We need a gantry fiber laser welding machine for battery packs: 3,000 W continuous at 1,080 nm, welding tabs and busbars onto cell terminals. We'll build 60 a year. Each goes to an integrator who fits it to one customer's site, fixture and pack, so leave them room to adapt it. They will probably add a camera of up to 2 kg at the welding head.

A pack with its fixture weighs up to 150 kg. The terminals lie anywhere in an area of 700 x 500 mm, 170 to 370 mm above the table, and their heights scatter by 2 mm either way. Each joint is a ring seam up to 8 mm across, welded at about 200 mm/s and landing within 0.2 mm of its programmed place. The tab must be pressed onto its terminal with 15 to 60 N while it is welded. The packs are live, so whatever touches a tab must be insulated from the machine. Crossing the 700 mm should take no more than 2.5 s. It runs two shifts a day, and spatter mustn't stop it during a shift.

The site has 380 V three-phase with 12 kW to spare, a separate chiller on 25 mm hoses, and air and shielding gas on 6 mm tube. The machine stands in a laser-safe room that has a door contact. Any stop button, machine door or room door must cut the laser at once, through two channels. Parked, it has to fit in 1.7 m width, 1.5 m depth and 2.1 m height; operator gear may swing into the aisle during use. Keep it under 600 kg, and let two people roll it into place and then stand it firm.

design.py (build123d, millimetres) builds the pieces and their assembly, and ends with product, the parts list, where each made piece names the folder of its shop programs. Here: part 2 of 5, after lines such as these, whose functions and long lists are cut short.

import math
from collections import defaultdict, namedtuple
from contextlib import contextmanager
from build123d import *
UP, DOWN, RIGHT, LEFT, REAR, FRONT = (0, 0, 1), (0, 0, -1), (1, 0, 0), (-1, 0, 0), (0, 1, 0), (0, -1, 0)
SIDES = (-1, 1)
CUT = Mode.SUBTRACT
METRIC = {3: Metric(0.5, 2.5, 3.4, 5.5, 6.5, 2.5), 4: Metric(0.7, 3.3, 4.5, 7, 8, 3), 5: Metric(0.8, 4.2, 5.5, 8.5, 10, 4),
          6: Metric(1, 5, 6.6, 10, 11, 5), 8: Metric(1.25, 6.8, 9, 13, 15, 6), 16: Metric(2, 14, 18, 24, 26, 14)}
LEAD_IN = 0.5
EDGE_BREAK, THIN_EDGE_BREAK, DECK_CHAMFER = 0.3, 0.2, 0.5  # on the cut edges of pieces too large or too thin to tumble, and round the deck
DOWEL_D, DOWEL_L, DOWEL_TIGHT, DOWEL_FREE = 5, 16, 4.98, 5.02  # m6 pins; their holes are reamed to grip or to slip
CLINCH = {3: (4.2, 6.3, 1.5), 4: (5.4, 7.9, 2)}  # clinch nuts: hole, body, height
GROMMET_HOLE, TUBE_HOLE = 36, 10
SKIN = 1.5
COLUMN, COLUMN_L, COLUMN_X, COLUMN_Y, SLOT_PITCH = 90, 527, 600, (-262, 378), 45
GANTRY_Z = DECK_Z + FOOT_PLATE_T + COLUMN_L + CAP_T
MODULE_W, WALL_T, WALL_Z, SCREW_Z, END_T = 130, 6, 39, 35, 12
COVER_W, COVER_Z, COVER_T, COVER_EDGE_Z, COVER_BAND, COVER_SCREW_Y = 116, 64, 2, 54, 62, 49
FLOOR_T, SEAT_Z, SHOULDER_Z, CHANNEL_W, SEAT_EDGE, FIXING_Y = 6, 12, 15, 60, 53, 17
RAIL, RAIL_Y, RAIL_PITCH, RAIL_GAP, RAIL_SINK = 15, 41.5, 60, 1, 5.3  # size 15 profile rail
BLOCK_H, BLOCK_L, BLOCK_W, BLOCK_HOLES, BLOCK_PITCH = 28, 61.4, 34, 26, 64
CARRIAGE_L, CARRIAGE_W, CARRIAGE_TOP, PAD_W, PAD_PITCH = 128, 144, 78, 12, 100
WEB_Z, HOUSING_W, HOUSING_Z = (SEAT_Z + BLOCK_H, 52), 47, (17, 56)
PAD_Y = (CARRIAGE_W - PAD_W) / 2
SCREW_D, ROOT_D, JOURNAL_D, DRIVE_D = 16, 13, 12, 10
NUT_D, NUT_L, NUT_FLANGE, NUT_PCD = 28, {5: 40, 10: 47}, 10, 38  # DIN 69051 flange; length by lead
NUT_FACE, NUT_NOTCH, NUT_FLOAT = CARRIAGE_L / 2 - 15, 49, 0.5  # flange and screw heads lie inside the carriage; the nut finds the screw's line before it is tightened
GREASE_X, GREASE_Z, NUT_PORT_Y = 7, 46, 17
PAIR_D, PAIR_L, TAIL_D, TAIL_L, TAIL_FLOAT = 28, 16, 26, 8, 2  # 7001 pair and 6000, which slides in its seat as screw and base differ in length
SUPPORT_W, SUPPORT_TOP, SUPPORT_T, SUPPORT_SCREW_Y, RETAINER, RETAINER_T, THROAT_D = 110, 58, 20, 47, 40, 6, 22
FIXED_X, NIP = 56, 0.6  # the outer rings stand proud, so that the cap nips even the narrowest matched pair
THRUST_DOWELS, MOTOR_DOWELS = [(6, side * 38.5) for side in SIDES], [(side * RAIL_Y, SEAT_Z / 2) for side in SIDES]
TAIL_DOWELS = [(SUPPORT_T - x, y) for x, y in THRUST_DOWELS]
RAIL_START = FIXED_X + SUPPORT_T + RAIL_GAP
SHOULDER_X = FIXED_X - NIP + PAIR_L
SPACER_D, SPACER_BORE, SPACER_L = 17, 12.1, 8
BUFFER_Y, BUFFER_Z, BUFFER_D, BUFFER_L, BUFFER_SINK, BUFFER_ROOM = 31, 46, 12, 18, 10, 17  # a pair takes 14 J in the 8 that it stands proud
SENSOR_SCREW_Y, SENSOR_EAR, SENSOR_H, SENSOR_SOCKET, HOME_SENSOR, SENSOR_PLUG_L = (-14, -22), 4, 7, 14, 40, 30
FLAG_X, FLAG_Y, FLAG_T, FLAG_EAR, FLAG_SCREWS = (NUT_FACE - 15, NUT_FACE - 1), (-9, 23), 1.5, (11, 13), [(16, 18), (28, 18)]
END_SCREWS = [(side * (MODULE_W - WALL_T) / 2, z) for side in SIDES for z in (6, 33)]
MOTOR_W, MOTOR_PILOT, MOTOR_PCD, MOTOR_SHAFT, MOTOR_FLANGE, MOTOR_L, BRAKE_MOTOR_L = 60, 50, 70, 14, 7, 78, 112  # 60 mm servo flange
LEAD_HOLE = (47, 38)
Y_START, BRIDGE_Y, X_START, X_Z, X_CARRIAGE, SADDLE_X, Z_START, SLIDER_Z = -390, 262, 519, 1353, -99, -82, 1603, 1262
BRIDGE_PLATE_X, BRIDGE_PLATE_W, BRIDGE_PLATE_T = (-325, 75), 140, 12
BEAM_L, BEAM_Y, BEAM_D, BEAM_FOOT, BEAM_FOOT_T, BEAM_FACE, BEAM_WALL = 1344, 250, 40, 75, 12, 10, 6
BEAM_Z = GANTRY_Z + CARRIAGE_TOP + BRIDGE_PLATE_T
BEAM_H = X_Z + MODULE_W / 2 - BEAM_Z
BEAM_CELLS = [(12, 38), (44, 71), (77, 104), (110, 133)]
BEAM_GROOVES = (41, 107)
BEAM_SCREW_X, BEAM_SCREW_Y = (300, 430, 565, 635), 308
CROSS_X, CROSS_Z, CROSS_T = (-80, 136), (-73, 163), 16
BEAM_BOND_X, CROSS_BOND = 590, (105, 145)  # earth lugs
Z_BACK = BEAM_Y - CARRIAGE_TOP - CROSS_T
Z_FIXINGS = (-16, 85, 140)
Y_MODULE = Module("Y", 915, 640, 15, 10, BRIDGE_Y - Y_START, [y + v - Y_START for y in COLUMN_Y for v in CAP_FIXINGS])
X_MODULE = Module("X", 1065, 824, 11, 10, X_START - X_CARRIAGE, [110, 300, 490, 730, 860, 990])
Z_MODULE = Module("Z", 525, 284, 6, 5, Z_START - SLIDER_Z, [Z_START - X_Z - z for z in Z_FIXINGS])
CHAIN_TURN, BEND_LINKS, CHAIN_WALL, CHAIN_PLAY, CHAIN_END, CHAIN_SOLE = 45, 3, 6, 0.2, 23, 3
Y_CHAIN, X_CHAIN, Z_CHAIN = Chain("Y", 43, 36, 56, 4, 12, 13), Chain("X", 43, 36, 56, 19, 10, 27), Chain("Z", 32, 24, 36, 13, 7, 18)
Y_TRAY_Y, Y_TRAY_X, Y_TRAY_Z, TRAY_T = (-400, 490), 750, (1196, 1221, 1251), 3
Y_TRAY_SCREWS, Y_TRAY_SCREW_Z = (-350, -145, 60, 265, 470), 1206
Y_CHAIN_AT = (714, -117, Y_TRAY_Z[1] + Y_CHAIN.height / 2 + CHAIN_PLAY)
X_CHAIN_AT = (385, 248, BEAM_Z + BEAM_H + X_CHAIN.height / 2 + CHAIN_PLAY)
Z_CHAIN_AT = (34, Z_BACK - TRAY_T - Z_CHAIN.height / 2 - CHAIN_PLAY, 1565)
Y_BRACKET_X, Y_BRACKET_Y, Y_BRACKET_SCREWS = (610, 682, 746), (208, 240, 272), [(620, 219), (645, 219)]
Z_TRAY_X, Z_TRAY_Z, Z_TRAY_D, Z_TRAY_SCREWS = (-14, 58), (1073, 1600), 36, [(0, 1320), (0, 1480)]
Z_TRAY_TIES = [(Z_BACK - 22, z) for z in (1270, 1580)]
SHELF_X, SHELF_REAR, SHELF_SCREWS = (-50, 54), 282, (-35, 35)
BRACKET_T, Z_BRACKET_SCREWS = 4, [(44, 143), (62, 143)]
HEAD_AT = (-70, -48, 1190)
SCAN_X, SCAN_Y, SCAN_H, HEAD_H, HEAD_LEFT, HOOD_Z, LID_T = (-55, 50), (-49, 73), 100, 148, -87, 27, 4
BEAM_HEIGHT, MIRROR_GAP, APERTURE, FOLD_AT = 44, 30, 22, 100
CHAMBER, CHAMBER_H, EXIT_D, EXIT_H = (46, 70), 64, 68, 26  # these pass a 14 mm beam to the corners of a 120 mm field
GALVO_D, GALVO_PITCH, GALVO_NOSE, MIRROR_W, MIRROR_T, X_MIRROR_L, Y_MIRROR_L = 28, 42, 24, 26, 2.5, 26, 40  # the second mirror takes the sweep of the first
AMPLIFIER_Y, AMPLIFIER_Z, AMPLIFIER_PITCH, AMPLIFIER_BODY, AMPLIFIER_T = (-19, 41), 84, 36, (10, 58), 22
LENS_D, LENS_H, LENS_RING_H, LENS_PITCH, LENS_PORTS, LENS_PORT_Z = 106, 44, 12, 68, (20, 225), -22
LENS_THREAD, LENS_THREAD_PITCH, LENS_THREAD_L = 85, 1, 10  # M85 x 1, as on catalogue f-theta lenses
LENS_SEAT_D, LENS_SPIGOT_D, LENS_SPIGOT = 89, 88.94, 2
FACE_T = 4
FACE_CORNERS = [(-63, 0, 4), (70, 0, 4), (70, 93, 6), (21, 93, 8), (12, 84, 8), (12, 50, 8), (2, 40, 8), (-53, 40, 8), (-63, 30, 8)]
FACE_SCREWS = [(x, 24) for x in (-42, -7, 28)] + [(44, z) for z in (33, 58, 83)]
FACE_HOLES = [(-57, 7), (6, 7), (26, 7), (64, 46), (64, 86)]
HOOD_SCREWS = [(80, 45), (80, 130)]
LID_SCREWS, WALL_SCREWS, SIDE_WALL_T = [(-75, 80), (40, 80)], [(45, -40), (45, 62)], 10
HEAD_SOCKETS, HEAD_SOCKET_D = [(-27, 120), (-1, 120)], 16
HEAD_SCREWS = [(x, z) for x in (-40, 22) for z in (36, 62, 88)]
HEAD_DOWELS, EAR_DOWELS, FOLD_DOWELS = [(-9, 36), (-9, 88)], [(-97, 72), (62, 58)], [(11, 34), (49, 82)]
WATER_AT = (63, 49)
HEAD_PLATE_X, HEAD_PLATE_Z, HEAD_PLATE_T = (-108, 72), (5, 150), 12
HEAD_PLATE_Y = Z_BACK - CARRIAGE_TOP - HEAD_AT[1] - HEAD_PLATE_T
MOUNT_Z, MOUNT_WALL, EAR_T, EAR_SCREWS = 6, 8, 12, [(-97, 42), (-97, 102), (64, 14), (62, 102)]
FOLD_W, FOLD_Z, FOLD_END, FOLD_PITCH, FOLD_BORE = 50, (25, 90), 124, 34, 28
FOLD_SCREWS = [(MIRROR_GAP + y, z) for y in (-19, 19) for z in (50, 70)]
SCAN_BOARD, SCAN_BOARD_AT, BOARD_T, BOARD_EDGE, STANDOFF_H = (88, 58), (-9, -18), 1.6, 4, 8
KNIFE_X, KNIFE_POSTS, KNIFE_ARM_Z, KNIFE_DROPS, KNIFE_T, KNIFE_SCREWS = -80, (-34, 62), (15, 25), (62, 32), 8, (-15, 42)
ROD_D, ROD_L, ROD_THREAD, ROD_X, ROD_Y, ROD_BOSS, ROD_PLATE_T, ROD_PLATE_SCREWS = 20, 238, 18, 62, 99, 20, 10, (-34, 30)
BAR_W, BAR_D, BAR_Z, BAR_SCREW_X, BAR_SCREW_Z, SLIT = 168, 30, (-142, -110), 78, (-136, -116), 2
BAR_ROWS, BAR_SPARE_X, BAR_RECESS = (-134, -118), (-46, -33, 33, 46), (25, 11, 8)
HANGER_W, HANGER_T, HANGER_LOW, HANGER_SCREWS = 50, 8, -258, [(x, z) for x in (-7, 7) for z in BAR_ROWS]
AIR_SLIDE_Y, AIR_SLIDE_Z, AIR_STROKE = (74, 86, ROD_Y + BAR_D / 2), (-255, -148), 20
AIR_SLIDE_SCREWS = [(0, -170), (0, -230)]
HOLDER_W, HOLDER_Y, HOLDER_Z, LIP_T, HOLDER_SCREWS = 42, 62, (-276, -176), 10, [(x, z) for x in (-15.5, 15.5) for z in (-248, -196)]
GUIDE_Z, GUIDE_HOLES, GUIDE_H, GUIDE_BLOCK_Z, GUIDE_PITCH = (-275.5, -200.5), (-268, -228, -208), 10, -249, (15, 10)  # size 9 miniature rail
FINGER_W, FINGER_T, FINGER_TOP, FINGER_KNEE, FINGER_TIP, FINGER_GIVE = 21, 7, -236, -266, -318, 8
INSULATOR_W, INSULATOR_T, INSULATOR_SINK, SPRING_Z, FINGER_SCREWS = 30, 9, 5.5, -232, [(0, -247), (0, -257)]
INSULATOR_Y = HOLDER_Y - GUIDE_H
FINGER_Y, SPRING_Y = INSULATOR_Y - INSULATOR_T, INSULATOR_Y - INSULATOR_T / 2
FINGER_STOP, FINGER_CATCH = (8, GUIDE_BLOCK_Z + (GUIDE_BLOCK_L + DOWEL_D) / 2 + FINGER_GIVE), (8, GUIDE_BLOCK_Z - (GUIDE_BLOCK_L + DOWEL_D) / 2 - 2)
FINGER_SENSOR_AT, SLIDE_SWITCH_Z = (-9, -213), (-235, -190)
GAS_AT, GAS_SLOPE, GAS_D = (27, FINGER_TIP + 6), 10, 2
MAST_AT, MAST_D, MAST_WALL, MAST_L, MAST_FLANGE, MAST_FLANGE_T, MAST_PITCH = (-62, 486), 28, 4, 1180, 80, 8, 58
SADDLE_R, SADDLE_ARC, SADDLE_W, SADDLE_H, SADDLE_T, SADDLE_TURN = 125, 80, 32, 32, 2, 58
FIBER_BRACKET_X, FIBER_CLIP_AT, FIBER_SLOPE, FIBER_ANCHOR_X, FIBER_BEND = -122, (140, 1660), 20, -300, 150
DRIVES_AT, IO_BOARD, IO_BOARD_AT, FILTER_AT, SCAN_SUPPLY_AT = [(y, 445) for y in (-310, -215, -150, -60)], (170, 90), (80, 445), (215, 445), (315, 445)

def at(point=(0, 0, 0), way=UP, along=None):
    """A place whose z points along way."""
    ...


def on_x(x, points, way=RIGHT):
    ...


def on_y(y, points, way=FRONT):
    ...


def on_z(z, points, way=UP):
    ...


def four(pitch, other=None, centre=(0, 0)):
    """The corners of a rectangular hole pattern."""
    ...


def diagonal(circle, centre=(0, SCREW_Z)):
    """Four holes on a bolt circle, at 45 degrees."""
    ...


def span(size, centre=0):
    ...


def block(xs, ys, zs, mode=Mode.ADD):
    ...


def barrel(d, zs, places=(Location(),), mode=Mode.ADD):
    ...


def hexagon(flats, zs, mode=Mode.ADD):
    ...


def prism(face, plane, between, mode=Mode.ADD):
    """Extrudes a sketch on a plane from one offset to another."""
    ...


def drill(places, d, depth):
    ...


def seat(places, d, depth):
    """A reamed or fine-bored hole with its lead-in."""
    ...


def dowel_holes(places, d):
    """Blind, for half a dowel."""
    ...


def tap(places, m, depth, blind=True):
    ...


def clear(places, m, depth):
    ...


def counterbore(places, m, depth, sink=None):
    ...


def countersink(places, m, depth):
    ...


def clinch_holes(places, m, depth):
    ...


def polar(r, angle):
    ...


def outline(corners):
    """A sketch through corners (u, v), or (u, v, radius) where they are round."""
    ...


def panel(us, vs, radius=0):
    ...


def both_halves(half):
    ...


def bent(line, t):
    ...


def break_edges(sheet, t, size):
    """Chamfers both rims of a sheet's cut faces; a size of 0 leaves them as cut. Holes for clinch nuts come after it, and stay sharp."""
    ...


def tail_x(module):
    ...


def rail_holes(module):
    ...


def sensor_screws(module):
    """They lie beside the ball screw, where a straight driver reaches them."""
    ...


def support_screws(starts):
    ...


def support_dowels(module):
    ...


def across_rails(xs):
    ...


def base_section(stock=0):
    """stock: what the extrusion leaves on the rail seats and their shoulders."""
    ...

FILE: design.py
def module_base(module):
    prism(base_section(), Plane.YZ, (0, module.length))
    tap(on_z(SEAT_Z, across_rails(rail_holes(module))), 4, SEAT_Z, blind=False)
    tap(on_z(SEAT_Z, support_screws([FIXED_X, tail_x(module)])), 6, SEAT_Z, blind=False)
    seat(on_z(0, support_dowels(module), DOWN), DOWEL_TIGHT, SEAT_Z)
    dowel_holes(on_x(0, MOTOR_DOWELS, LEFT), DOWEL_TIGHT)
    tap(on_z(FLOOR_T, sensor_screws(module)), 3, FLOOR_T, blind=False)
    clear(on_z(FLOOR_T, [(x, side * FIXING_Y) for x in module.fixings for side in SIDES]), 6, FLOOR_T)
    tap(on_x(0, END_SCREWS, LEFT) + on_x(module.length, END_SCREWS), 3, 10)


def make_y_base():
    with BuildPart() as base:
        module_base(Y_MODULE)
        tap(on_y(-MODULE_W / 2, [(y - Y_START, Y_TRAY_SCREW_Z - GANTRY_Z) for y in Y_TRAY_SCREWS]), 4, WALL_T, blind=False)
    return base.part


def make_x_base():
    with BuildPart() as base:
        module_base(X_MODULE)
    return base.part


def make_z_base():
    with BuildPart() as base:
        module_base(Z_MODULE)
    return base.part


def cover_section():
    edge, top = COVER_W / 2, COVER_Z + COVER_T
    return outline(both_halves([(edge - COVER_T, COVER_Z, 0.5), (edge - COVER_T, COVER_EDGE_Z), (edge, COVER_EDGE_Z), (edge, top, 2.5), (COVER_BAND / 2 + 3, top), (COVER_BAND / 2, top + 1.5)]))


def cover_screws(module):
    return on_z(COVER_Z + COVER_T, four(module.length + END_T, 2 * COVER_SCREW_Y, (module.length / 2, 0)))


def module_cover(module):
    with BuildPart() as cover:
        prism(cover_section(), Plane.YZ, (-END_T, module.length + END_T))
        chamfer(cover.faces().filter_by(Axis.X).edges(), EDGE_BREAK)
        clear(cover_screws(module), 4, COVER_T)
    return cover.part


def make_y_cover():
    return module_cover(Y_MODULE)


def make_x_cover():
    return module_cover(X_MODULE)


def make_z_cover():
    return module_cover(Z_MODULE)


def end_plate():
    neck, step = COVER_W / 2 - COVER_T - 0.5, COVER_EDGE_Z - 1
    prism(outline(both_halves([(MODULE_W / 2, 0, 1), (MODULE_W / 2, step - 5, 1), (neck, step - 5, 5.5), (neck, COVER_Z, 1)])), Plane.YZ, span(END_T))
    clear(on_x(END_T / 2, END_SCREWS), 3, END_T)
    tap(on_z(COVER_Z, [(0, side * COVER_SCREW_Y) for side in SIDES]), 4, 10)


def make_motor_plate():
    """Two dowels in the base's milled end centre it, and so the motor, on the ball screw."""
    with BuildPart() as plate:
        end_plate()
        seat(on_x(-END_T / 2, [(0, SCREW_Z)], LEFT), MOTOR_PILOT, END_T)
        tap(on_x(END_T / 2, diagonal(MOTOR_PCD)), 5, END_T, blind=False)
        drill(on_x(END_T / 2, [LEAD_HOLE]), 7, END_T)
        dowel_holes(on_x(END_T / 2, MOTOR_DOWELS), DOWEL_FREE)
    return plate.part


def make_end_plate():
    with BuildPart() as plate:
        end_plate()
    return plate.part


BUFFERS = [(side * BUFFER_Y, BUFFER_Z) for side in SIDES]


def support(dowels, pockets):
    """A bearing block stands on both rail seats, located by their shoulders. Two dowels take the screw's thrust, 4.3 kN at most,
    or the buffers' blow into the base; a punch drives them out from above."""
    shoulder = RAIL_Y - RAIL / 2 + 0.02
    prism(panel(span(SUPPORT_W), (SEAT_Z, SUPPORT_TOP), 1), Plane.YZ, (0, SUPPORT_T))
    block((0, SUPPORT_T), (-shoulder, shoulder), (SEAT_Z, SHOULDER_Z + 0.5), CUT)
    counterbore(on_z(SUPPORT_TOP, support_screws([0])), 6, SUPPORT_TOP - SEAT_Z)
    seat(on_z(SEAT_Z, dowels, DOWN), DOWEL_FREE, SUPPORT_TOP - SEAT_Z)
    drill(pockets, BUFFER_ROOM, BUFFER_SINK)
    tap(pockets, 4, SUPPORT_T, blind=False)


def make_fixed_block():
    with BuildPart() as housing:
        support(THRUST_DOWELS, on_x(SUPPORT_T, BUFFERS))
        seat(on_x(0, [(0, SCREW_Z)], LEFT), PAIR_D, PAIR_L - NIP)
        drill(on_x(0, [(0, SCREW_Z)], LEFT), THROAT_D, SUPPORT_T)
        tap(on_x(0, diagonal(RETAINER), LEFT), 4, 10)
    return housing.part


def make_tail_block():
    with BuildPart() as housing:
        support(TAIL_DOWELS, on_x(0, BUFFERS, LEFT))
        seat(on_x(0, [(0, SCREW_Z)], LEFT), TAIL_D, TAIL_L + TAIL_FLOAT)
        drill(on_x(0, [(0, SCREW_Z)], LEFT), THROAT_D, SUPPORT_T)
    return housing.part


def make_bearing_cap():
    with BuildPart() as cap:
        prism(panel(span(RETAINER), span(RETAINER - 2), 4), Plane.XY, (0, RETAINER_T))
        drill([at((0, 0, RETAINER_T))], THROAT_D, RETAINER_T)
        clear(on_z(RETAINER_T, diagonal(RETAINER, (0, 0))), 4, RETAINER_T)
    return cap.part


def make_bearing_spacer():
    with BuildPart() as spacer:
        barrel(SPACER_D, (0, SPACER_L))
        Hole(SPACER_BORE / 2)
    return spacer.part


BLOCKS = across_rails(span(BLOCK_PITCH))
BLOCK_SCREWS = on_z(WEB_Z[1], [p for centre in BLOCKS for p in four(BLOCK_HOLES, centre=centre)])
NIPPLES = [p for side in SIDES for p in on_y(side * CARRIAGE_W / 2, [(x, GREASE_Z) for x in span(2 * GREASE_X)], (0, side, 0))]
NUT_NIPPLE = at((NUT_FACE + NUT_FLANGE / 2, -CARRIAGE_W / 2, GREASE_Z), FRONT)


def pad_screws(place):
    return [place * Pos(x, y) for x, y in four(PAD_PITCH, 2 * PAD_Y)]


def pad_dowels(place):
    return [place * Pos(0, side * PAD_Y) for side in SIDES]


def make_carriage():
    inner = CARRIAGE_W / 2 - PAD_W
    half = [(HOUSING_W / 2, HOUSING_Z[0]), (HOUSING_W / 2, WEB_Z[0]), (CARRIAGE_W / 2, WEB_Z[0]), (CARRIAGE_W / 2, CARRIAGE_TOP), (inner, CARRIAGE_TOP),
            (inner, WEB_Z[1]), (HOUSING_W / 2 - 3, WEB_Z[1]), (HOUSING_W / 2 - 3, HOUSING_Z[1])]
    nut = on_x(NUT_FACE, [(0, SCREW_Z)])
    with BuildPart() as carriage:
        prism(outline(both_halves(half)), Plane.YZ, span(CARRIAGE_L))
        block((NUT_FACE, CARRIAGE_L / 2), span(NUT_NOTCH), HOUSING_Z, CUT)
        drill(nut, SCREW_D + 3, CARRIAGE_L)
        seat(nut, NUT_D + NUT_FLOAT, max(NUT_L.values()) + 1)
        tap(on_x(NUT_FACE, diagonal(NUT_PCD)), 5, 12)
        tap(on_z(HOUSING_Z[0], FLAG_SCREWS, DOWN), 3, 6)
        tap(NIPPLES, 4, 8, blind=False)  # blocks and nut are greased from the sides, with the cover on
        drill(NIPPLES, METRIC[4].core, CARRIAGE_W / 2 - RAIL_Y + 2)
        drill(on_z(WEB_Z[0], across_rails(span(2 * GREASE_X)), DOWN), 2, GREASE_Z - WEB_Z[0])
        clear([NUT_NIPPLE], 5, (CARRIAGE_W - NUT_NOTCH) / 2)
        counterbore(BLOCK_SCREWS, 4, WEB_Z[1] - WEB_Z[0], 4)
        tap(pad_screws(Pos(0, 0, CARRIAGE_TOP)), 5, 12)
        seat(pad_dowels(Pos(0, 0, CARRIAGE_TOP)), DOWEL_TIGHT, DOWEL_L / 2 + 2)
    return carriage.part


def make_limit_flag():
    """With the nut's flange it keeps a limit sensor covered to the end of the buffers' travel. Its ear passes beside the sensors."""
    (near, far), (tip, back), (ear_x, ear_y) = FLAG_X, FLAG_Y, FLAG_EAR
    corners = [(ear_x, ear_y), (near, ear_y), (near, tip), (far, tip), (far, back), (ear_x, back)]
    with BuildPart() as flag:
        prism(outline([(*corner, FLAG_T) for corner in corners]), Plane.XY, (0, FLAG_T))
        clear(on_z(FLAG_T, FLAG_SCREWS), 3, FLAG_T)
    return flag.part


# ---------------------------------------------------------------- bridge and saddle
def carriage_holes(place, t):
    """Four screws and two dowels hold a plate on a carriage."""
    counterbore(pad_screws(place), 5, t, t - 6)
    seat([dowel * Pos(0, 0, -t) * Rot(180, 0, 0) for dowel in pad_dowels(place)], DOWEL_FREE, t)


def make_bridge_plate(edge=EDGE_BREAK):
    with BuildPart() as plate:
        prism(panel(BRIDGE_PLATE_X, span(BRIDGE_PLATE_W), 2), Plane.XY, (0, BRIDGE_PLATE_T))
        break_edges(plate, BRIDGE_PLATE_T, edge)
        carriage_holes(at((0, 0, BRIDGE_PLATE_T), UP, REAR), BRIDGE_PLATE_T)
        tap(on_z(BRIDGE_PLATE_T, [(x - COLUMN_X, side * (BEAM_SCREW_Y - BRIDGE_Y)) for x in BEAM_SCREW_X for side in SIDES]), 8, BRIDGE_PLATE_T, blind=False)
        tap(on_z(BRIDGE_PLATE_T, [(x - COLUMN_X, y - BRIDGE_Y) for x, y in Y_BRACKET_SCREWS]), 5, BRIDGE_PLATE_T, blind=False)
    return plate.part


def beam_section():
    with BuildSketch() as section:
        add(outline([(0, 0), (BEAM_FOOT, 0), (BEAM_FOOT, BEAM_FOOT_T, 2), (BEAM_D, BEAM_FOOT_T, 4), (BEAM_D, BEAM_H, 2), (0, BEAM_H)]))
        for cell in BEAM_CELLS:
            add(panel((BEAM_FACE, BEAM_D - BEAM_WALL), cell, 3), mode=CUT)
        for z in BEAM_GROOVES:
            add(panel((0, 1), span(3, z)), mode=CUT)
    return section.sketch


BEAM_SCREWS = on_z(BEAM_FOOT_T, [(side * x, BEAM_SCREW_Y - BEAM_Y) for x in BEAM_SCREW_X for side in SIDES])


def make_bridge_beam():
    with BuildPart() as beam:
        prism(beam_section(), Plane.YZ, span(BEAM_L))
        chamfer(beam.faces().filter_by(Axis.X).edges(), EDGE_BREAK)
        clear(BEAM_SCREWS, 8, BEAM_FOOT_T)
        tap(on_z(BEAM_FOOT_T, [(BEAM_BOND_X, BEAM_SCREW_Y - BEAM_Y)]), 6, BEAM_FOOT_T, blind=False)
        tap(on_y(0, [(X_START - x, X_Z - BEAM_Z + side * FIXING_Y) for x in X_MODULE.fixings for side in SIDES]), 6, BEAM_FACE, blind=False)
        tap([Pos(0, -BEAM_Y, -BEAM_Z) * p for p in anchor_screws(X_CHAIN)], 4, BEAM_WALL, blind=False)
    return beam.part


CROSS_AT, CROSS_SEAT = Pos(SADDLE_X, Z_BACK, X_Z), at((X_CARRIAGE - SADDLE_X, 0, 0), FRONT)


def make_cross_plate():
    with BuildPart() as plate:
        prism(panel(CROSS_X, CROSS_Z, 2), Plane.XZ, (-CROSS_T, 0))
        carriage_holes(CROSS_SEAT, CROSS_T)
        tap(on_y(CROSS_T, [CROSS_BOND], REAR), 6, CROSS_T, blind=False)
        tap(on_y(0, [(side * FIXING_Y, z) for z in Z_FIXINGS for side in SIDES]), 6, CROSS_T, blind=False)
        tap(on_y(0, [(x - SADDLE_X, z - X_Z) for x, z in Z_TRAY_SCREWS]), 4, 10)
        tap(on_z(CROSS_Z[1], [(x - SADDLE_X, CROSS_T / 2) for x in SHELF_SCREWS]), 5, 12)
    return plate.part


# ---------------------------------------------------------------- drag chains and their trays
CHAIN_START = {"Y": at(Y_CHAIN_AT, UP, FRONT), "X": at(X_CHAIN_AT, UP, LEFT), "Z": at(Z_CHAIN_AT, FRONT, DOWN)}


def chain_turns(chain, rolled=0):
    """The angle at each pivot, once so many more links lie in the fixed run."""
    middle = chain.before + rolled + BEND_LINKS / 2
    return [CHAIN_TURN * min(1, max(0, BEND_LINKS / 2 + 1 - abs(k - middle))) for k in range(chain.before + BEND_LINKS + chain.after)]


def chain_places(chain):
    """Each link's place, and last the moving end's."""
    places, place = [], CHAIN_START[chain.name]
    for turn in chain_turns(chain):
        places.append(place * Rot(0, -turn, 0))
        place = places[-1] * Pos(chain.pitch, 0)
    return places + [place]


def anchor_holes(chain):
    back = chain.height / 2 + 6
    return [(-back, -16), (-back - 12, -16)] if chain is X_CHAIN else [(-back - 4, side * (chain.width / 2 - 12)) for side in SIDES]


def shoe_holes(chain):
    return [(chain.height / 2 + 10, side * (chain.width / 2 - 11)) for side in SIDES]


def anchor_screws(chain):
    return [CHAIN_START[chain.name] * p for p in on_z(-chain.height / 2 - CHAIN_PLAY, anchor_holes(chain))]


def shoe_seat(chain):
    """How far inside the loop the moving end's bracket lies."""
    end = chain_places(chain)[-1].position
    return {"X": end.Z - X_Z - CROSS_Z[1] - BRACKET_T, "Y": chain.height / 2 + 2, "Z": Z_BACK - CARRIAGE_TOP - end.Y}[chain.name]


def shoe_screws(chain):
    return [chain_places(chain)[-1] * p for p in on_z(shoe_seat(chain), shoe_holes(chain), DOWN)]


def make_y_chain_tray(edge=EDGE_BREAK):
    wall, (low, floor, rim) = COLUMN_X + MODULE_W / 2 + TRAY_T, Y_TRAY_Z
    with BuildPart() as tray:
        prism(bent([(wall, low), (wall, floor - TRAY_T), (Y_TRAY_X, floor - TRAY_T), (Y_TRAY_X, rim)], TRAY_T), Plane.XZ, (-Y_TRAY_Y[1], -Y_TRAY_Y[0]))
        clear(on_x(wall, [(y, Y_TRAY_SCREW_Z) for y in Y_TRAY_SCREWS]), 4, TRAY_T)
        break_edges(tray, TRAY_T, edge)
        clinch_holes(anchor_screws(Y_CHAIN), 4, TRAY_T)
    return tray.part


def make_y_chain_bracket():
    (toe, inner, outer), (front, riser, rear), top = Y_BRACKET_X, Y_BRACKET_Y, shoe_screws(Y_CHAIN)[0].position.Z - BRACKET_T
    with BuildPart() as bracket:
        prism(bent([(front, BEAM_Z), (riser, BEAM_Z), (riser, top), (rear, top)], BRACKET_T), Plane.YZ, (inner, outer))
        block((toe, inner), (front, riser - 10), (BEAM_Z, BEAM_Z + BRACKET_T))
        clear(on_z(BEAM_Z + BRACKET_T, Y_BRACKET_SCREWS), 5, BRACKET_T)
        tap(shoe_screws(Y_CHAIN), 4, BRACKET_T, blind=False)
    return bracket.part


def make_x_chain_shelf():
    low = X_Z + CROSS_Z[1]
    with BuildPart() as shelf:
        prism(panel(SHELF_X, (Z_BACK + 0.5, SHELF_REAR), 3), Plane.XY, (low, low + BRACKET_T))
        clear(on_z(low + BRACKET_T, [(x, Z_BACK + CROSS_T / 2) for x in SHELF_SCREWS]), 5, BRACKET_T)
        tap(shoe_screws(X_CHAIN), 4, BRACKET_T, blind=False)
    return shelf.part


def make_z_chain_tray(edge=EDGE_BREAK):
    with BuildPart() as tray:
        prism(bent([(Z_TRAY_X[0], Z_BACK), (Z_TRAY_X[1], Z_BACK), (Z_TRAY_X[1], Z_BACK - Z_TRAY_D)], -TRAY_T), Plane.XY, Z_TRAY_Z)
        clear(on_y(Z_BACK - TRAY_T, Z_TRAY_SCREWS) + on_x(Z_TRAY_X[1], Z_TRAY_TIES), 4, TRAY_T)
        break_edges(tray, TRAY_T, edge)
        clinch_holes(anchor_screws(Z_CHAIN), 4, TRAY_T)
    return tray.part


def make_z_chain_bracket():
    back, (x, z) = HEAD_PLATE_Y + HEAD_PLATE_T, Z_BRACKET_SCREWS[0]
    shoe = [Pos(HEAD_AT).inverse() * p for p in shoe_screws(Z_CHAIN)]
    right, top = max(p.position.X for p in shoe) + 11, shoe[0].position.Z + 10
    with BuildPart() as bracket:
        prism(outline([(x - 8, z - 6.5, 2), (right, z - 6.5, 2), (right, top, 2), (right - 40, top, 2), (right - 40, z + 16, 4), (x - 8, z + 16, 2)]), Plane.XZ, (-back - BRACKET_T, -back))
        clear(on_y(back, Z_BRACKET_SCREWS), 4, BRACKET_T)
        tap(shoe, 4, BRACKET_T, blind=False)
    return bracket.part


# ---------------------------------------------------------------- scan head
FIRST_GALVO, SECOND_GALVO = at((0, MIRROR_GAP, SCAN_H)), at((SCAN_X[0], 0, BEAM_HEIGHT), LEFT)
GALVO_SCREWS = [galvo * Pos(x, 0) for galvo in (FIRST_GALVO, SECOND_GALVO) for x in span(GALVO_PITCH)]
WATER_PORTS = on_x(SCAN_X[0], [WATER_AT], LEFT) + on_x(SCAN_X[1], [WATER_AT])
KNIFE_ARM_SCREWS = [(y, sum(KNIFE_ARM_Z) / 2) for y in KNIFE_SCREWS]
AMPLIFIERS = [at((SCAN_X[0], y, AMPLIFIER_Z), LEFT, FRONT) for y in AMPLIFIER_Y]
AMPLIFIER_SCREWS = [amplifier * Pos(x, 0) for amplifier in AMPLIFIERS for x in span(AMPLIFIER_PITCH)]
SLIDER_AT = (SADDLE_X - HEAD_AT[0], HEAD_PLATE_Y, SLIDER_Z - HEAD_AT[2])


def board_holes(size, centre=(0, 0)):
    return four(size[0] - 2 * BOARD_EDGE, size[1] - 2 * BOARD_EDGE, centre)


def chamber_outline():
    return panel(span(CHAMBER[0]), span(CHAMBER[1], MIRROR_GAP / 2), 13)


def make_scan_block():
    with BuildPart() as body:
        prism(panel(SCAN_X, SCAN_Y), Plane.XY, (0, SCAN_H))
        prism(chamber_outline(), Plane.XY, (0, CHAMBER_H), CUT)
        prism(eye(EXIT_D), Plane.XY, (0, EXIT_H), CUT)
        seat([at(way=DOWN)], LENS_SEAT_D, LENS_SPIGOT + 0.5)
        seat([FIRST_GALVO], GALVO_D, SCAN_H - CHAMBER_H)
        seat([SECOND_GALVO], GALVO_D, -SCAN_X[0])
        drill(on_x(SCAN_X[1], [(MIRROR_GAP, BEAM_HEIGHT)]), APERTURE, SCAN_X[1])
        drill(WATER_PORTS[:1], METRIC[6].core, SCAN_X[1] - SCAN_X[0])
        tap(WATER_PORTS, 6, 8, blind=False)
        tap(GALVO_SCREWS + AMPLIFIER_SCREWS + on_z(SCAN_H, board_holes(SCAN_BOARD, SCAN_BOARD_AT)) + on_y(SCAN_Y[0], FACE_SCREWS), 3, 8)
        tap(on_z(0, four(LENS_PITCH), DOWN), 3, 10)
        tap(on_z(SCAN_H, WALL_SCREWS) + on_x(SCAN_X[1], FOLD_SCREWS), 4, 10)
        dowel_holes(on_x(SCAN_X[1], FOLD_DOWELS) + on_y(SCAN_Y[1], HEAD_DOWELS, REAR), DOWEL_TIGHT)
        tap(on_x(SCAN_X[0], KNIFE_ARM_SCREWS, LEFT), 4, 12)
        tap(on_y(SCAN_Y[1], HEAD_SCREWS, REAR), 5, 10)
    return body.part


def make_lens_ring():
    with BuildPart() as collar:
        barrel(LENS_D, (-LENS_RING_H, 0))
        barrel(LENS_SPIGOT_D, (0, LENS_SPIGOT))
        Hole(LENS_THREAD / 2)
        counterbore(on_z(-LENS_RING_H, four(LENS_PITCH), DOWN), 3, LENS_RING_H)
    return collar.part


def make_head_mount():
    left = HEAD_LEFT + SKIN
    with BuildPart() as mount:
        prism(panel((left, SCAN_X[1]), (MOUNT_Z, HEAD_H)), Plane.XZ, (-HEAD_PLATE_Y, -SCAN_Y[1]))
        prism(panel(HEAD_PLATE_X, (MOUNT_Z, HEAD_H)), Plane.XZ, (-HEAD_PLATE_Y, EAR_T - HEAD_PLATE_Y))
        prism(panel((left + 14, SCAN_X[1] - 12), (MOUNT_Z + 20, HEAD_H - 15), 10), Plane.XZ, (-HEAD_PLATE_Y, -SCAN_Y[1] - MOUNT_WALL), CUT)
        clear(on_y(SCAN_Y[1], HEAD_SCREWS), 5, MOUNT_WALL)
        clear(on_y(HEAD_PLATE_Y - EAR_T, EAR_SCREWS), 6, EAR_T)
        seat(on_y(SCAN_Y[1], HEAD_DOWELS), DOWEL_FREE, MOUNT_WALL)
        seat(on_y(HEAD_PLATE_Y, EAR_DOWELS, REAR), DOWEL_FREE, EAR_T)
        tap(on_z(HEAD_H, LID_SCREWS), 4, 10)
        tap(on_x(left, HOOD_SCREWS, LEFT), 3, 8)
        tap(on_z(MOUNT_Z, [(x, ROD_Y) for x in ROD_PLATE_SCREWS], DOWN), 6, 12)
    return mount.part


def make_head_plate():
    with BuildPart() as plate:
        prism(panel(HEAD_PLATE_X, HEAD_PLATE_Z, 2), Plane.XZ, (-HEAD_PLATE_Y - HEAD_PLATE_T, -HEAD_PLATE_Y))
        carriage_holes(at(SLIDER_AT, FRONT, DOWN), HEAD_PLATE_T)
        tap(on_y(HEAD_PLATE_Y, EAR_SCREWS), 6, HEAD_PLATE_T, blind=False)
        seat(on_y(HEAD_PLATE_Y, EAR_DOWELS), DOWEL_TIGHT, HEAD_PLATE_T)
        tap(on_y(HEAD_PLATE_Y, Z_BRACKET_SCREWS), 4, HEAD_PLATE_T, blind=False)
    return plate.part

def make_head_cover():
    front = SCAN_Y[0] - SKIN
    with BuildPart() as cover:
        prism(bent([(HEAD_LEFT, SCAN_Y[1] + 14), (HEAD_LEFT, front), (SCAN_X[1], front)], SKIN), Plane.XY, (HOOD_Z, HEAD_H))
        block(SCAN_X, (front, SCAN_Y[0]), (0, HOOD_Z))
        block((SCAN_X[1] - SIDE_WALL_T + 2, SCAN_X[1]), (front, SCAN_Y[0]), (SCAN_H - 7, HEAD_H), CUT)
        clear(on_y(front, FACE_SCREWS) + on_x(HEAD_LEFT, HOOD_SCREWS, LEFT), 3, SKIN)
        drill(on_x(HEAD_LEFT, [WATER_AT], LEFT), TUBE_HOLE, SKIN)
        drill(on_x(HEAD_LEFT, [(y, z) for y in (-34, -26) for z in (120, 128, 136)], LEFT), 2.8, SKIN)  # the amplifier's lamps show here
    return cover.part


def make_face_plate():
    with BuildPart() as plate:
        prism(outline(FACE_CORNERS), Plane.XY, (0, FACE_T))
        countersink(on_z(FACE_T, FACE_SCREWS), 3, FACE_T)
        clear(on_z(FACE_T, FACE_HOLES), 3, FACE_T)
    return plate.part


def make_head_lid():
    with BuildPart() as lid:
        prism(panel((HEAD_LEFT, SCAN_X[1] + 2), (SCAN_Y[0] - SKIN, SCAN_Y[1] + 14), 3), Plane.XY, (0, LID_T))
        clear(on_z(LID_T, LID_SCREWS + WALL_SCREWS), 4, LID_T)
    return lid.part


def make_socket_wall():
    with BuildPart() as wall:
        prism(panel(SCAN_Y, (SCAN_H, HEAD_H)), Plane.YZ, (SCAN_X[1] - SIDE_WALL_T, SCAN_X[1]))
        clear(on_z(HEAD_H, WALL_SCREWS), 4, HEAD_H - SCAN_H)
        drill(on_x(SCAN_X[1], HEAD_SOCKETS), HEAD_SOCKET_D, SIDE_WALL_T)  # M16 x 1.5 for the glands
    return wall.part


FOLD_CENTRE = (FOLD_AT, MIRROR_GAP)


def make_fold_block():
    with BuildPart() as body:
        prism(panel((SCAN_X[1], FOLD_END), span(FOLD_W, MIRROR_GAP)), Plane.XY, FOLD_Z)
        seat(on_z(FOLD_Z[1], [FOLD_CENTRE]) + on_z(FOLD_Z[0], [FOLD_CENTRE], DOWN), FOLD_BORE, FOLD_Z[1] - FOLD_Z[0])
        drill(on_x(SCAN_X[1], [(MIRROR_GAP, BEAM_HEIGHT)], LEFT), APERTURE, FOLD_AT - SCAN_X[1])
        counterbore(on_x(FOLD_END, FOLD_SCREWS), 4, FOLD_END - SCAN_X[1], 32)
        dowel_holes(on_x(SCAN_X[1], FOLD_DOWELS, LEFT), DOWEL_FREE)
        tap(on_z(FOLD_Z[1], four(FOLD_PITCH, centre=FOLD_CENTRE)) + on_z(FOLD_Z[0], four(FOLD_PITCH, centre=FOLD_CENTRE), DOWN), 3, 8)
    return body.part


def make_knife_arm():
    with BuildPart() as arm:
        prism(panel((KNIFE_X - 10, SCAN_X[0]), (KNIFE_POSTS[0] - 10, KNIFE_POSTS[1] + 10), 1), Plane.XY, KNIFE_ARM_Z)
        clear(on_x(SCAN_X[0], KNIFE_ARM_SCREWS), 4, SCAN_X[0] - KNIFE_X + 10)
        tap(on_z(KNIFE_ARM_Z[1], [(KNIFE_X, y) for y in KNIFE_POSTS]), 4, KNIFE_ARM_Z[1] - KNIFE_ARM_Z[0], blind=False)
    return arm.part


def board(size):
    with BuildPart() as laminate:
        prism(panel(span(size[0]), span(size[1])), Plane.XY, (0, BOARD_T))
        drill(on_z(BOARD_T, board_holes(size)), 3.2, BOARD_T)
    return laminate.part


def make_scan_board():
    return board(SCAN_BOARD)


def make_interface_board():
    return board(IO_BOARD)


# ---------------------------------------------------------------- hold-down finger
RODS = [(side * ROD_X, ROD_Y) for side in SIDES]
ROD_TOP = MOUNT_Z - ROD_PLATE_T
CLAMP_SCREWS = on_y(ROD_Y - BAR_D / 2, [(side * BAR_SCREW_X, z) for side in SIDES for z in BAR_SCREW_Z])
INSULATOR_SCREWS = four(*GUIDE_PITCH, (0, GUIDE_BLOCK_Z))
GAS_PORT = at((0, *GAS_AT), (0, *polar(1, GAS_SLOPE)))


def make_rod_plate():
    with BuildPart() as plate:
        prism(panel(span(2 * ROD_X + 36), span(BAR_D - 0.4, ROD_Y), 2), Plane.XY, (ROD_TOP, MOUNT_Z))
        barrel(ROD_D + 8, (-ROD_BOSS, 0), on_z(ROD_TOP, RODS))
        seat(on_z(ROD_TOP - ROD_BOSS, RODS, DOWN), ROD_D, ROD_BOSS)
        countersink(on_z(MOUNT_Z, RODS), 8, ROD_PLATE_T)
        clear(on_z(MOUNT_Z, [(x, ROD_Y) for x in ROD_PLATE_SCREWS]), 6, ROD_PLATE_T)
    return plate.part


def make_rod():
    with BuildPart() as rod:
        barrel(ROD_D, (-ROD_L, 0))
        chamfer(rod.edges().filter_by(GeomType.CIRCLE), 2 * LEAD_IN)
        tap([Location()], 8, ROD_THREAD)
    return rod.part


def make_clamp_bar():
    with BuildPart() as bar:
        prism(panel(span(BAR_W), span(BAR_D, ROD_Y)), Plane.XY, BAR_Z)
        seat(on_z(BAR_Z[1], RODS), ROD_D, BAR_Z[1] - BAR_Z[0])
        for side in SIDES:
            block((side * ROD_X, side * BAR_W / 2), span(SLIT, ROD_Y), BAR_Z, CUT)
        counterbore(CLAMP_SCREWS, 4, BAR_D / 2)
        tap(CLAMP_SCREWS, 4, BAR_D, blind=False)
        length, width, depth = BAR_RECESS
        for place in on_y(ROD_Y - BAR_D / 2, [(0, z) for z in BAR_ROWS]):
            prism(panel(span(length), span(width), width / 2), Plane(place), (-depth, 0), CUT)
        clear(on_y(ROD_Y - BAR_D / 2, HANGER_SCREWS), 5, BAR_D)
        tap(on_y(ROD_Y - BAR_D / 2, [(x, z) for x in BAR_SPARE_X for z in BAR_ROWS]), 4, 8)  # for a fume nozzle or a camera
    return bar.part


def make_hanger_plate():
    with BuildPart() as plate:
        prism(panel(span(HANGER_W), (HANGER_LOW, BAR_Z[1]), 2), Plane.XZ, (-HANGER_T, 0))
        tap(on_y(0, HANGER_SCREWS), 5, HANGER_T, blind=False)
        countersink(on_y(HANGER_T, AIR_SLIDE_SCREWS, REAR), 5, HANGER_T)
    return plate.part


def make_finger_holder():
    with BuildPart() as holder:
        prism(panel(span(HOLDER_W), HOLDER_Z), Plane.XZ, (-AIR_SLIDE_Y[0], -HOLDER_Y))
        block(span(HOLDER_W), (SPRING_Y - 8, HOLDER_Y), (HOLDER_Z[1] - LIP_T, HOLDER_Z[1]))
        counterbore(on_y(HOLDER_Y, HOLDER_SCREWS), 4, AIR_SLIDE_Y[0] - HOLDER_Y)
        tap(on_y(HOLDER_Y, [(0, z) for z in GUIDE_HOLES] + [FINGER_SENSOR_AT]), 3, 8)
        drill(on_z(HOLDER_Z[1], [(0, SPRING_Y)]), 5.3, LIP_T)
        seat(on_y(HOLDER_Y, [FINGER_STOP, FINGER_CATCH]), DOWEL_TIGHT, AIR_SLIDE_Y[0] - HOLDER_Y)
    return holder.part


def make_finger_insulator():
    """The finger touches live tabs: it and its screws stay 2 or more from all earthed metal."""
    with BuildPart() as pad:
        prism(panel(span(INSULATOR_W), (FINGER_KNEE, SPRING_Z), 1), Plane.XZ, (-INSULATOR_Y, -FINGER_Y))
        counterbore(on_y(FINGER_Y, INSULATOR_SCREWS), 3, INSULATOR_T, INSULATOR_SINK)
        tap(on_y(FINGER_Y, FINGER_SCREWS), 4, INSULATOR_T, blind=False)
        tap(on_z(SPRING_Z, [(0, SPRING_Y)]), 4, 8.5)
    return pad.part


def make_finger():
    front, sole, (y, z), lean = FINGER_Y - FINGER_T, FINGER_TIP, GAS_AT, math.tan(math.radians(GAS_SLOPE))
    heel = [(y + (z - sole) * lean, sole, 1), (y - 5 * lean, z + 5, 5.5)]
    side = [(FINGER_Y, FINGER_TOP), (front, FINGER_TOP), (front, FINGER_KNEE + 3, 6), (15, sole + 5, 5.5), (-10, sole + 5, 1), (-10, sole), *heel, (FINGER_Y, FINGER_KNEE - 2, 8)]
    with BuildPart() as finger:
        prism(outline(side), Plane.YZ, span(FINGER_W))
        clear(on_y(front, FINGER_SCREWS), 4, FINGER_T)
        drill([at((0, 0, sole), DOWN)], 11, 5)  # the beam passes here
        tap([GAS_PORT], 3, 5)
        drill([GAS_PORT], GAS_D, y)  # shielding gas floods the beam hole
    return finger.part


# ---------------------------------------------------------------- fiber mast
def make_mast():
    with BuildPart() as mast:
        barrel(MAST_D, (0, MAST_L))
        Hole(MAST_D / 2 - MAST_WALL)
    return mast.part


def make_mast_flange():
    with BuildPart() as plate:
        prism(panel(span(MAST_FLANGE), span(MAST_FLANGE), 8), Plane.XY, (0, MAST_FLANGE_T))
        clear(on_z(MAST_FLANGE_T, four(MAST_PITCH) + [(0, 0)]), 6, MAST_FLANGE_T)
    return plate.part


def saddle_arc(height, width):
    with BuildPart() as arc:
        with BuildSketch(Plane.XZ):
            with Locations((0, -SADDLE_R)):
                Circle(SADDLE_R + height)
                Circle(SADDLE_R, mode=CUT)
                add(outline([(0, 0), polar(3 * SADDLE_R, 90 - SADDLE_ARC / 2), polar(3 * SADDLE_R, 90 + SADDLE_ARC / 2)]), mode=Mode.INTERSECT)
        extrude(amount=width / 2, both=True)
    return arc.part


def make_saddle_floor():
    return saddle_arc(SADDLE_T, SADDLE_W)


def make_saddle_cheek():
    return saddle_arc(SADDLE_H, SADDLE_T)


FIBER_BRACKET_SCREWS = [(SADDLE_X + y, Z_BACK - z) for y, z in END_SCREWS if y < 0]
FIBER_CLIP = at((FIBER_BRACKET_X - SADDLE_T, *FIBER_CLIP_AT), LEFT, (0, *polar(1, 90 + FIBER_SLOPE)))


def make_fiber_bracket():
    """It stands beside the Z motor and takes the fiber's pull off the plug."""
    low, top = Z_START + END_T, FIBER_CLIP_AT[1] + 22
    with BuildPart() as bracket:
        prism(bent([(SADDLE_X - MODULE_W / 2 - 2, low), (FIBER_BRACKET_X, low), (FIBER_BRACKET_X, top)], SADDLE_T), Plane.XZ, (-Z_BACK, WALL_Z - Z_BACK))
        clear(on_z(low + SADDLE_T, FIBER_BRACKET_SCREWS), 3, SADDLE_T)
        tap([FIBER_CLIP], 4, SADDLE_T, blind=False)
    return bracket.part


# ---------------------------------------------------------------- bought: fasteners
def turned(profile, place=Location()):
    """Revolves corners (radius, z) about the place's z."""
    revolve(place * (Plane.XZ * outline(profile)), Axis.Z.located(place))


def ring(outside, bore, zs):
    with BuildPart() as part:
        barrel(outside, zs)
        barrel(bore, zs, mode=CUT)
    return part.part


def make_screw(kind, m, length):
    r, size = m / 2, METRIC[m]
    head = {"Cap": [(r, 0), (size.head / 2, 0), (size.head / 2, m)], "Button": [(r, 0), (0.95 * m, 0), (0.95 * m, 0.15 * m), (0.45 * m, 0.55 * m)],
            "Countersunk": [(r, -0.62 * m), (1.12 * m, 0)]}[kind]
    with BuildPart() as screw:
        turned([(0, -length), (r, -length), *head, (0, head[-1][1])])
        hexagon(size.key if kind == "Cap" else 0.62 * m, (head[-1][1] - 0.4 * m, head[-1][1]), CUT)
    return screw.part


def make_nut(flats, bore, height):
    with BuildPart() as nut:
        hexagon(flats, (0, height))
        barrel(bore, (0, height), mode=CUT)
    return nut.part


def make_dowel():
    with BuildPart() as pin:
        barrel(DOWEL_D, (0, DOWEL_L))
        chamfer(pin.edges().filter_by(GeomType.CIRCLE), LEAD_IN)
    return pin.part


def make_clinch_nut(m):
    shank, body, height = CLINCH[m]
    with BuildPart() as nut:
        turned([(m / 2, -0.9), (shank / 2, -0.9), (shank / 2, 0), (body / 2, 0), (body / 2, height), (m / 2, height)])
    return nut.part


def make_standoff(m, length, stud):
    with BuildPart() as post:
        hexagon(METRIC[m].head, (0, length))
        barrel(m, (-stud, 0))
        drill([at((0, 0, length))], m, 2.25 * m)
    return post.part


def make_slot_nut():
    with BuildPart() as nut:
        prism(outline(both_halves([(9, 0), (9, -2.5), (4.5, -7)])), Plane.XZ, span(20))
        Hole(3)
    return nut.part


def make_shoulder_screw():
    shank = HOLDER_Z[1] - SPRING_Z
    with BuildPart() as screw:
        turned([(0, -7), (2, -7), (2, 0), (2.5, 0), (2.5, shank), (4.5, shank), (4.5, shank + 4), (0, shank + 4)])
        hexagon(3, (shank + 1.5, shank + 4), CUT)
    return screw.part


# ---------------------------------------------------------------- bought: drives
def rail_section(play=0):
    w = RAIL / 2 + play
    return outline(both_halves([(w, 0), (w, 7), (w - 2, 8.7), (w - 2, 10.2), (w, 12), (w, RAIL + play)]))


def make_rail(module):
    with BuildPart() as rail:
        prism(rail_section(), Plane.YZ, (RAIL_START, tail_x(module) - RAIL_GAP))
        counterbore(on_z(RAIL, [(x, 0) for x in rail_holes(module)]), 4, RAIL, RAIL_SINK)
    return rail.part


GUIDE_BLOCK_HOLES = on_z(BLOCK_H, four(BLOCK_HOLES))


def make_guide_block():
    with BuildPart() as runner:
        block(span(39.4), span(BLOCK_W), (4.3, BLOCK_H))
        block(span(BLOCK_L), span(BLOCK_W - 1), (4.3, BLOCK_H - 1))
        prism(rail_section(0.06), Plane.YZ, span(BLOCK_L), CUT)
        drill(GUIDE_BLOCK_HOLES, 4, 5)
        ports = on_z(BLOCK_H, [(x, 0) for x in span(BLOCK_PITCH - 2 * GREASE_X)])  # top grease ports with their O-rings; both are pierced
        barrel(6, (-1, 0), ports)
        drill(ports, 2, 3)
    return runner.part


def make_ball_screw(module):  # the ball track is left plain
    end, r, j, d = tail_x(module) - SHOULDER_X, SCREW_D / 2, JOURNAL_D / 2, DRIVE_D / 2
    groove = end + TAIL_L
    with BuildPart() as screw:
        turned([(0, -51), (d - LEAD_IN, -51), (d, LEAD_IN - 51), (d, -36), (j, -36), (j, 0), (r, 0), (r, end), (d, end), (d, groove), (d - 0.2, groove), (d - 0.2, groove + 1.1),
                (d, groove + 1.1), (d, groove + 2.5), (d - LEAD_IN, groove + 3), (0, groove + 3)])
    return screw.part


NUT_PORT = at((-NUT_PORT_Y - 6, GREASE_Z - SCREW_Z, NUT_FLANGE / 2), LEFT)
NIPPLE_L = {"Grease nipple": 6, "Long nipple": CARRIAGE_W / 2 - NUT_PORT_Y - 1}


def make_ball_nut(module):
    with BuildPart() as nut:
        barrel(48, (0, NUT_FLANGE))
        block(span(48), span(40), (0, NUT_FLANGE), Mode.INTERSECT)
        barrel(NUT_D - 0.02, (-NUT_L[module.lead], 0))
        Hole(SCREW_D / 2 + 0.2)
        clear(on_z(NUT_FLANGE, diagonal(NUT_PCD, (0, 0)) + [(x, 0) for x in span(NUT_PCD)]), 5, NUT_FLANGE)
        drill([NUT_PORT], 4, 6)
    return nut.part


def make_nipple(length):
    with BuildPart() as nipple:
        turned([(0.7, -length), (2, -length), (2, 0), (1.5, 0), (0.7, -1)])
    return nipple.part


def make_circlip():
    with BuildPart() as clip:
        barrel(13.4, (0, 1))
        Hole(DRIVE_D / 2 - 0.2)
        block((0, 8), span(1.5), (0, 1), CUT)
    return clip.part


def make_coupling():
    with BuildPart() as coupling:
        turned([(MOTOR_SHAFT / 2, 0), (16, 0), (16, 12), (14, 12), (14, 21), (16, 21), (16, 33), (DRIVE_D / 2, 33), (DRIVE_D / 2, 18), (MOTOR_SHAFT / 2, 18)])
        for zs in ((0, 11), (22, 33)):
            block((0, 16), span(1.2), zs, CUT)
    return coupling.part


def make_motor(length):
    holes = diagonal(MOTOR_PCD, (0, 0))
    with BuildPart() as case:
        prism(panel(span(MOTOR_W), span(MOTOR_W), 3), Plane.XY, (0, length))
        for x, y in holes:
            prism(panel(span(22, 1.22 * x), span(22, 1.22 * y), 5), Plane.XY, (MOTOR_FLANGE, length), CUT)
        chamfer(case.edges().group_by(Axis.Z)[-1], 1.5)
        for seam in (MOTOR_FLANGE + 4, length - 22):
            prism(panel(span(70), span(70)) - panel(span(MOTOR_W - 1.5), span(MOTOR_W - 1.5)), Plane.XY, span(1, seam), CUT)
        for z in (24, length - 12):  # keyed power and encoder sockets
            prism(panel(span(24), span(17, z), 3), Plane.XZ, (MOTOR_W / 2, MOTOR_W / 2 + 11))
        barrel(MOTOR_PILOT - 0.02, (-3, 0))
        barrel(MOTOR_SHAFT + 0.2, (-3, 40), mode=CUT)
        clear(on_z(MOTOR_FLANGE, holes), 5, MOTOR_FLANGE)
    return case.part


def make_motor_shaft():
    with BuildPart() as shaft:
        barrel(MOTOR_SHAFT, (-30, 39.9))
        chamfer(shaft.edges().filter_by(GeomType.CIRCLE), LEAD_IN)
    return shaft.part


def make_buffer():
    with BuildPart() as buffer:
        turned([(0, -8), (2, -8), (2, 0), (BUFFER_D / 2, 0), (BUFFER_D / 2, BUFFER_L, 1), (0, BUFFER_L)])
    return buffer.part


def make_sensor():
    slot = METRIC[3].clear
    with BuildPart() as sensor:
        prism(panel(span(12), (SENSOR_SCREW_Y[1] - 4, 6), 1), Plane.XY, (0, SENSOR_EAR))
        prism(panel(span(12), (-9, 6), 1), Plane.XY, (SENSOR_EAR, SENSOR_H))
        barrel(5, (0, SENSOR_SOCKET), [at((0, 0, SENSOR_H / 2), REAR)])  # keyed plug
        for y in SENSOR_SCREW_Y:
            prism(panel(span(slot + 4), span(slot, y), slot / 2), Plane.XY, (0, SENSOR_EAR), CUT)
    return sensor.part


def make_sensor_plug():
    with BuildPart() as pair:
        block(span(26), span(10), span(SENSOR_PLUG_L))
        block(span(27), span(14), span(12))
        drill(on_y(-5, [(5 * k, z) for k in range(-2, 3) for z in span(21)]), 3.5, 2)
    return pair.part


def chain_leaf(chain, shape, side, inner):
    """One half of the thickness of a link's side plate."""
    leaf = CHAIN_WALL / 2
    prism(shape, Plane.XZ, span(leaf - CHAIN_PLAY, side * (chain.width / 2 - leaf * inner - (leaf - CHAIN_PLAY) / 2 - CHAIN_PLAY * inner)))


def eye(d, x=0):
    return Pos(x, 0) * Face(Wire.make_circle(d / 2))


def chain_sides(chain, xs, head=None, tail=None):
    """Side plates from x to x, with an outer eye at the head and an inner one at the tail; their shoulders stop the bend."""
    h = chain.height
    plate, room = panel(xs, span(h)), {x: eye(h + 2 * CHAIN_PLAY, x) for x in (head, tail) if x is not None}
    for side in SIDES:
        prism(plate - list(room.values()), Plane.XZ, span(CHAIN_WALL, side * (chain.width - CHAIN_WALL) / 2))
        for x in room:
            chain_leaf(chain, plate + eye(h, x) - [eye(h / 3 + CHAIN_PLAY * (x == tail), x), *[room[other] for other in room if other != x]], side, x == tail)


def chain_stop(chain):
    return chain.height / 2 * math.tan(math.radians(CHAIN_TURN / 2)) + CHAIN_PLAY


def make_chain_link(chain):
    with BuildPart() as link:
        chain_sides(chain, (chain_stop(chain), chain.pitch - chain_stop(chain)), 0, chain.pitch)
        for z in span(chain.height - 2.5):
            block(span(0.45 * chain.pitch, chain.pitch / 2), span(chain.width - 2 * CHAIN_WALL), span(2.5, z))
    return link.part


def make_chain_pivots(chain):
    with BuildPart() as pivots:
        for side in SIDES:
            barrel(chain.height / 3, (chain.width / 2 - CHAIN_WALL, chain.width / 2 + CHAIN_PLAY), [at(way=(0, side, 0))])
    return pivots.part


def make_chain_anchor(chain):
    start, floor = -chain.height / 2 - CHAIN_END, -chain.height / 2 - CHAIN_PLAY
    with BuildPart() as anchor:
        chain_sides(chain, (start, -chain_stop(chain)), tail=0)
        block((start, start + CHAIN_END - 1), span(chain.width), (floor, floor + CHAIN_SOLE))
        clear(on_z(floor, anchor_holes(chain), DOWN), 4, CHAIN_SOLE)
    return anchor.part


def make_chain_shoe(chain):
    end, back = chain.height / 2 + CHAIN_END, shoe_seat(chain)
    with BuildPart() as shoe:
        chain_sides(chain, (chain_stop(chain), end), head=0)
        block((end - CHAIN_END + 1, end), span(chain.width), (chain.height / 2 - 2.5, back))
        drill(on_z(back - CHAIN_SOLE, shoe_holes(chain)), 8, back)
        clear(on_z(back, shoe_holes(chain)), 4, CHAIN_SOLE)
    return shoe.part


# ---------------------------------------------------------------- bought: optics and air
def make_galvo():
    with BuildPart() as motor:
        turned([(3.1, -GALVO_NOSE), (GALVO_D / 2 - 0.01, -GALVO_NOSE), (GALVO_D / 2 - 0.01, 0), (16.5, 0), (16.5, 28), (0, 28), (0, 20), (3.1, 20)])
        prism(panel(span(GALVO_PITCH + 8), span(14), 4) - eye(10), Plane.XY, (0, 3))
        clear(on_z(3, [(x, 0) for x in span(GALVO_PITCH)]), 3, 3)
    return motor.part


def make_scan_mirror(reach, length):
    """The mirror's face lies on the shaft's axis."""
    x, z = MIRROR_W / 2, length / 2
    with BuildPart() as rotor:
        barrel(6, (z + 2 - reach, 19.9))
        barrel(10, (z - 1 - reach, z + 8 - reach))
        prism(outline(both_halves([(x - 5, -z), (x, 5 - z), (x, z - 5), (x - 5, z)])), Plane(at((0, 0, -reach), FRONT)), (-MIRROR_T, 0))
    return rotor.part


def make_galvo_amplifier():
    with BuildPart() as amplifier:  # its foot gives the heat to the water-cooled block
        prism(panel(span(54), (-6, AMPLIFIER_BODY[1]), 2), Plane.XY, (0, 3))
        prism(panel(span(52), AMPLIFIER_BODY, 2), Plane.XY, (3, AMPLIFIER_T))
        clear(on_z(3, [(x, 0) for x in span(AMPLIFIER_PITCH)]), 3, 3)
    return amplifier.part


LENS_WATER = [at((*polar(LENS_D / 2 + 0.5, angle), LENS_PORT_Z), (*polar(1, angle), 0), (*polar(1, angle + 90), 0)) for angle in LENS_PORTS]
COLLIMATOR_WATER = on_y(19.5, [(0, 20), (0, 42)], REAR)


def water_ports(places):
    """The jacket between them is left undrawn."""
    barrel(11, (-3, 0), places)
    drill(places, 6, 6)


def make_field_lens():
    r, neck, top = LENS_D / 2, LENS_THREAD / 2, LENS_THREAD_L - LENS_RING_H
    with BuildPart() as lens:
        turned([(39, top), (neck, top), (neck, -LENS_RING_H), (r, -LENS_RING_H, 1), (r, -LENS_H, 1), (45, -LENS_H), (45, -20), (39, -20)])
        water_ports(LENS_WATER)
    return lens.part


def make_lens_glass():
    with BuildPart() as glass:
        turned([(0, 4 - LENS_H), (45, 4 - LENS_H), (45, -20), (39, -20), (39, -10), (0, -10)])
    return glass.part


def optic_flange(t):
    prism(panel(span(44), span(44), 5), Plane.XY, (0, t))
    clear(on_z(t, four(FOLD_PITCH)), 3, t)


def make_fold_mirror():
    with BuildPart() as holder:
        barrel(FOLD_BORE - 0.04, (-50, 0))
        split(bisect_by=Plane(origin=(0, 0, FOLD_Z[0] - BEAM_HEIGHT), z_dir=(1, 0, 1)))
        optic_flange(4)
    return holder.part


def make_collimator_mount():
    with BuildPart() as mount:
        optic_flange(10)
        barrel(FOLD_BORE - 0.04, (-6, 0))
        Hole(APERTURE / 2)
    return mount.part


def make_collimator():
    with BuildPart() as tube_:
        turned([(11, 10), (19, 10), (19, 52), (17.5, 53), (17.5, 57), (19, 58), (19, 80), (17, 82), (17, 122), (14, 125), (14, 128), (16, 129), (16, 146), (8, 146), (8, 110), (11, 110)])
        water_ports(COLLIMATOR_WATER)
    return tube_.part


def make_fiber_plug():
    with BuildPart() as plug:  # QBH
        turned([(0, 116), (8, 116), (8, 146), (13, 146), (13, 172), (10.5, 174), (10.5, 192), (11.5, 192), (11.5, 210), (10, 210), (10, 232), (0, 232)])
    return plug.part


def make_fiber_boot():
    coils = [(r, 250 + 6 * k + z) for k in range(8) for r, z in ((5.5, 0), (8, 3))]
    with BuildPart() as boot:
        turned([(4.2, 232), (10, 232), (10, 246), *coils, (7, 299), (4.2, 299)])
    return boot.part


def make_tube_fitting():
    with BuildPart() as fitting:
        turned([(1.8, -5), (3, -5), (3, 0), (5.2, 0), (5.2, 15), (4, 15), (4, 17), (5.5, 17), (5.5, 19), (3.05, 19), (3.05, 4), (1.8, 4)])
    return fitting.part


ELBOW_MOUTH = at((14, 0, 8), RIGHT)


def make_tube_elbow():
    with BuildPart() as elbow:
        turned([(0, -5), (3, -5), (3, 0), (5.2, 0), (5.2, 14, 1), (0, 14)])
        barrel(9.5, (-14, 0), [ELBOW_MOUTH])
        drill([ELBOW_MOUTH], 6.1, 16)
        barrel(3.6, (-5, 8), mode=CUT)
    return elbow.part


def make_gas_barb():
    with BuildPart() as barb:
        turned([(0.6, -3.5), (1.5, -3.5), (1.5, 0), (2.5, 0), (2.5, 3), (1.3, 3), (1.3, 5), (1.7, 5), (1.2, 8), (0.6, 8)])
    return barb.part
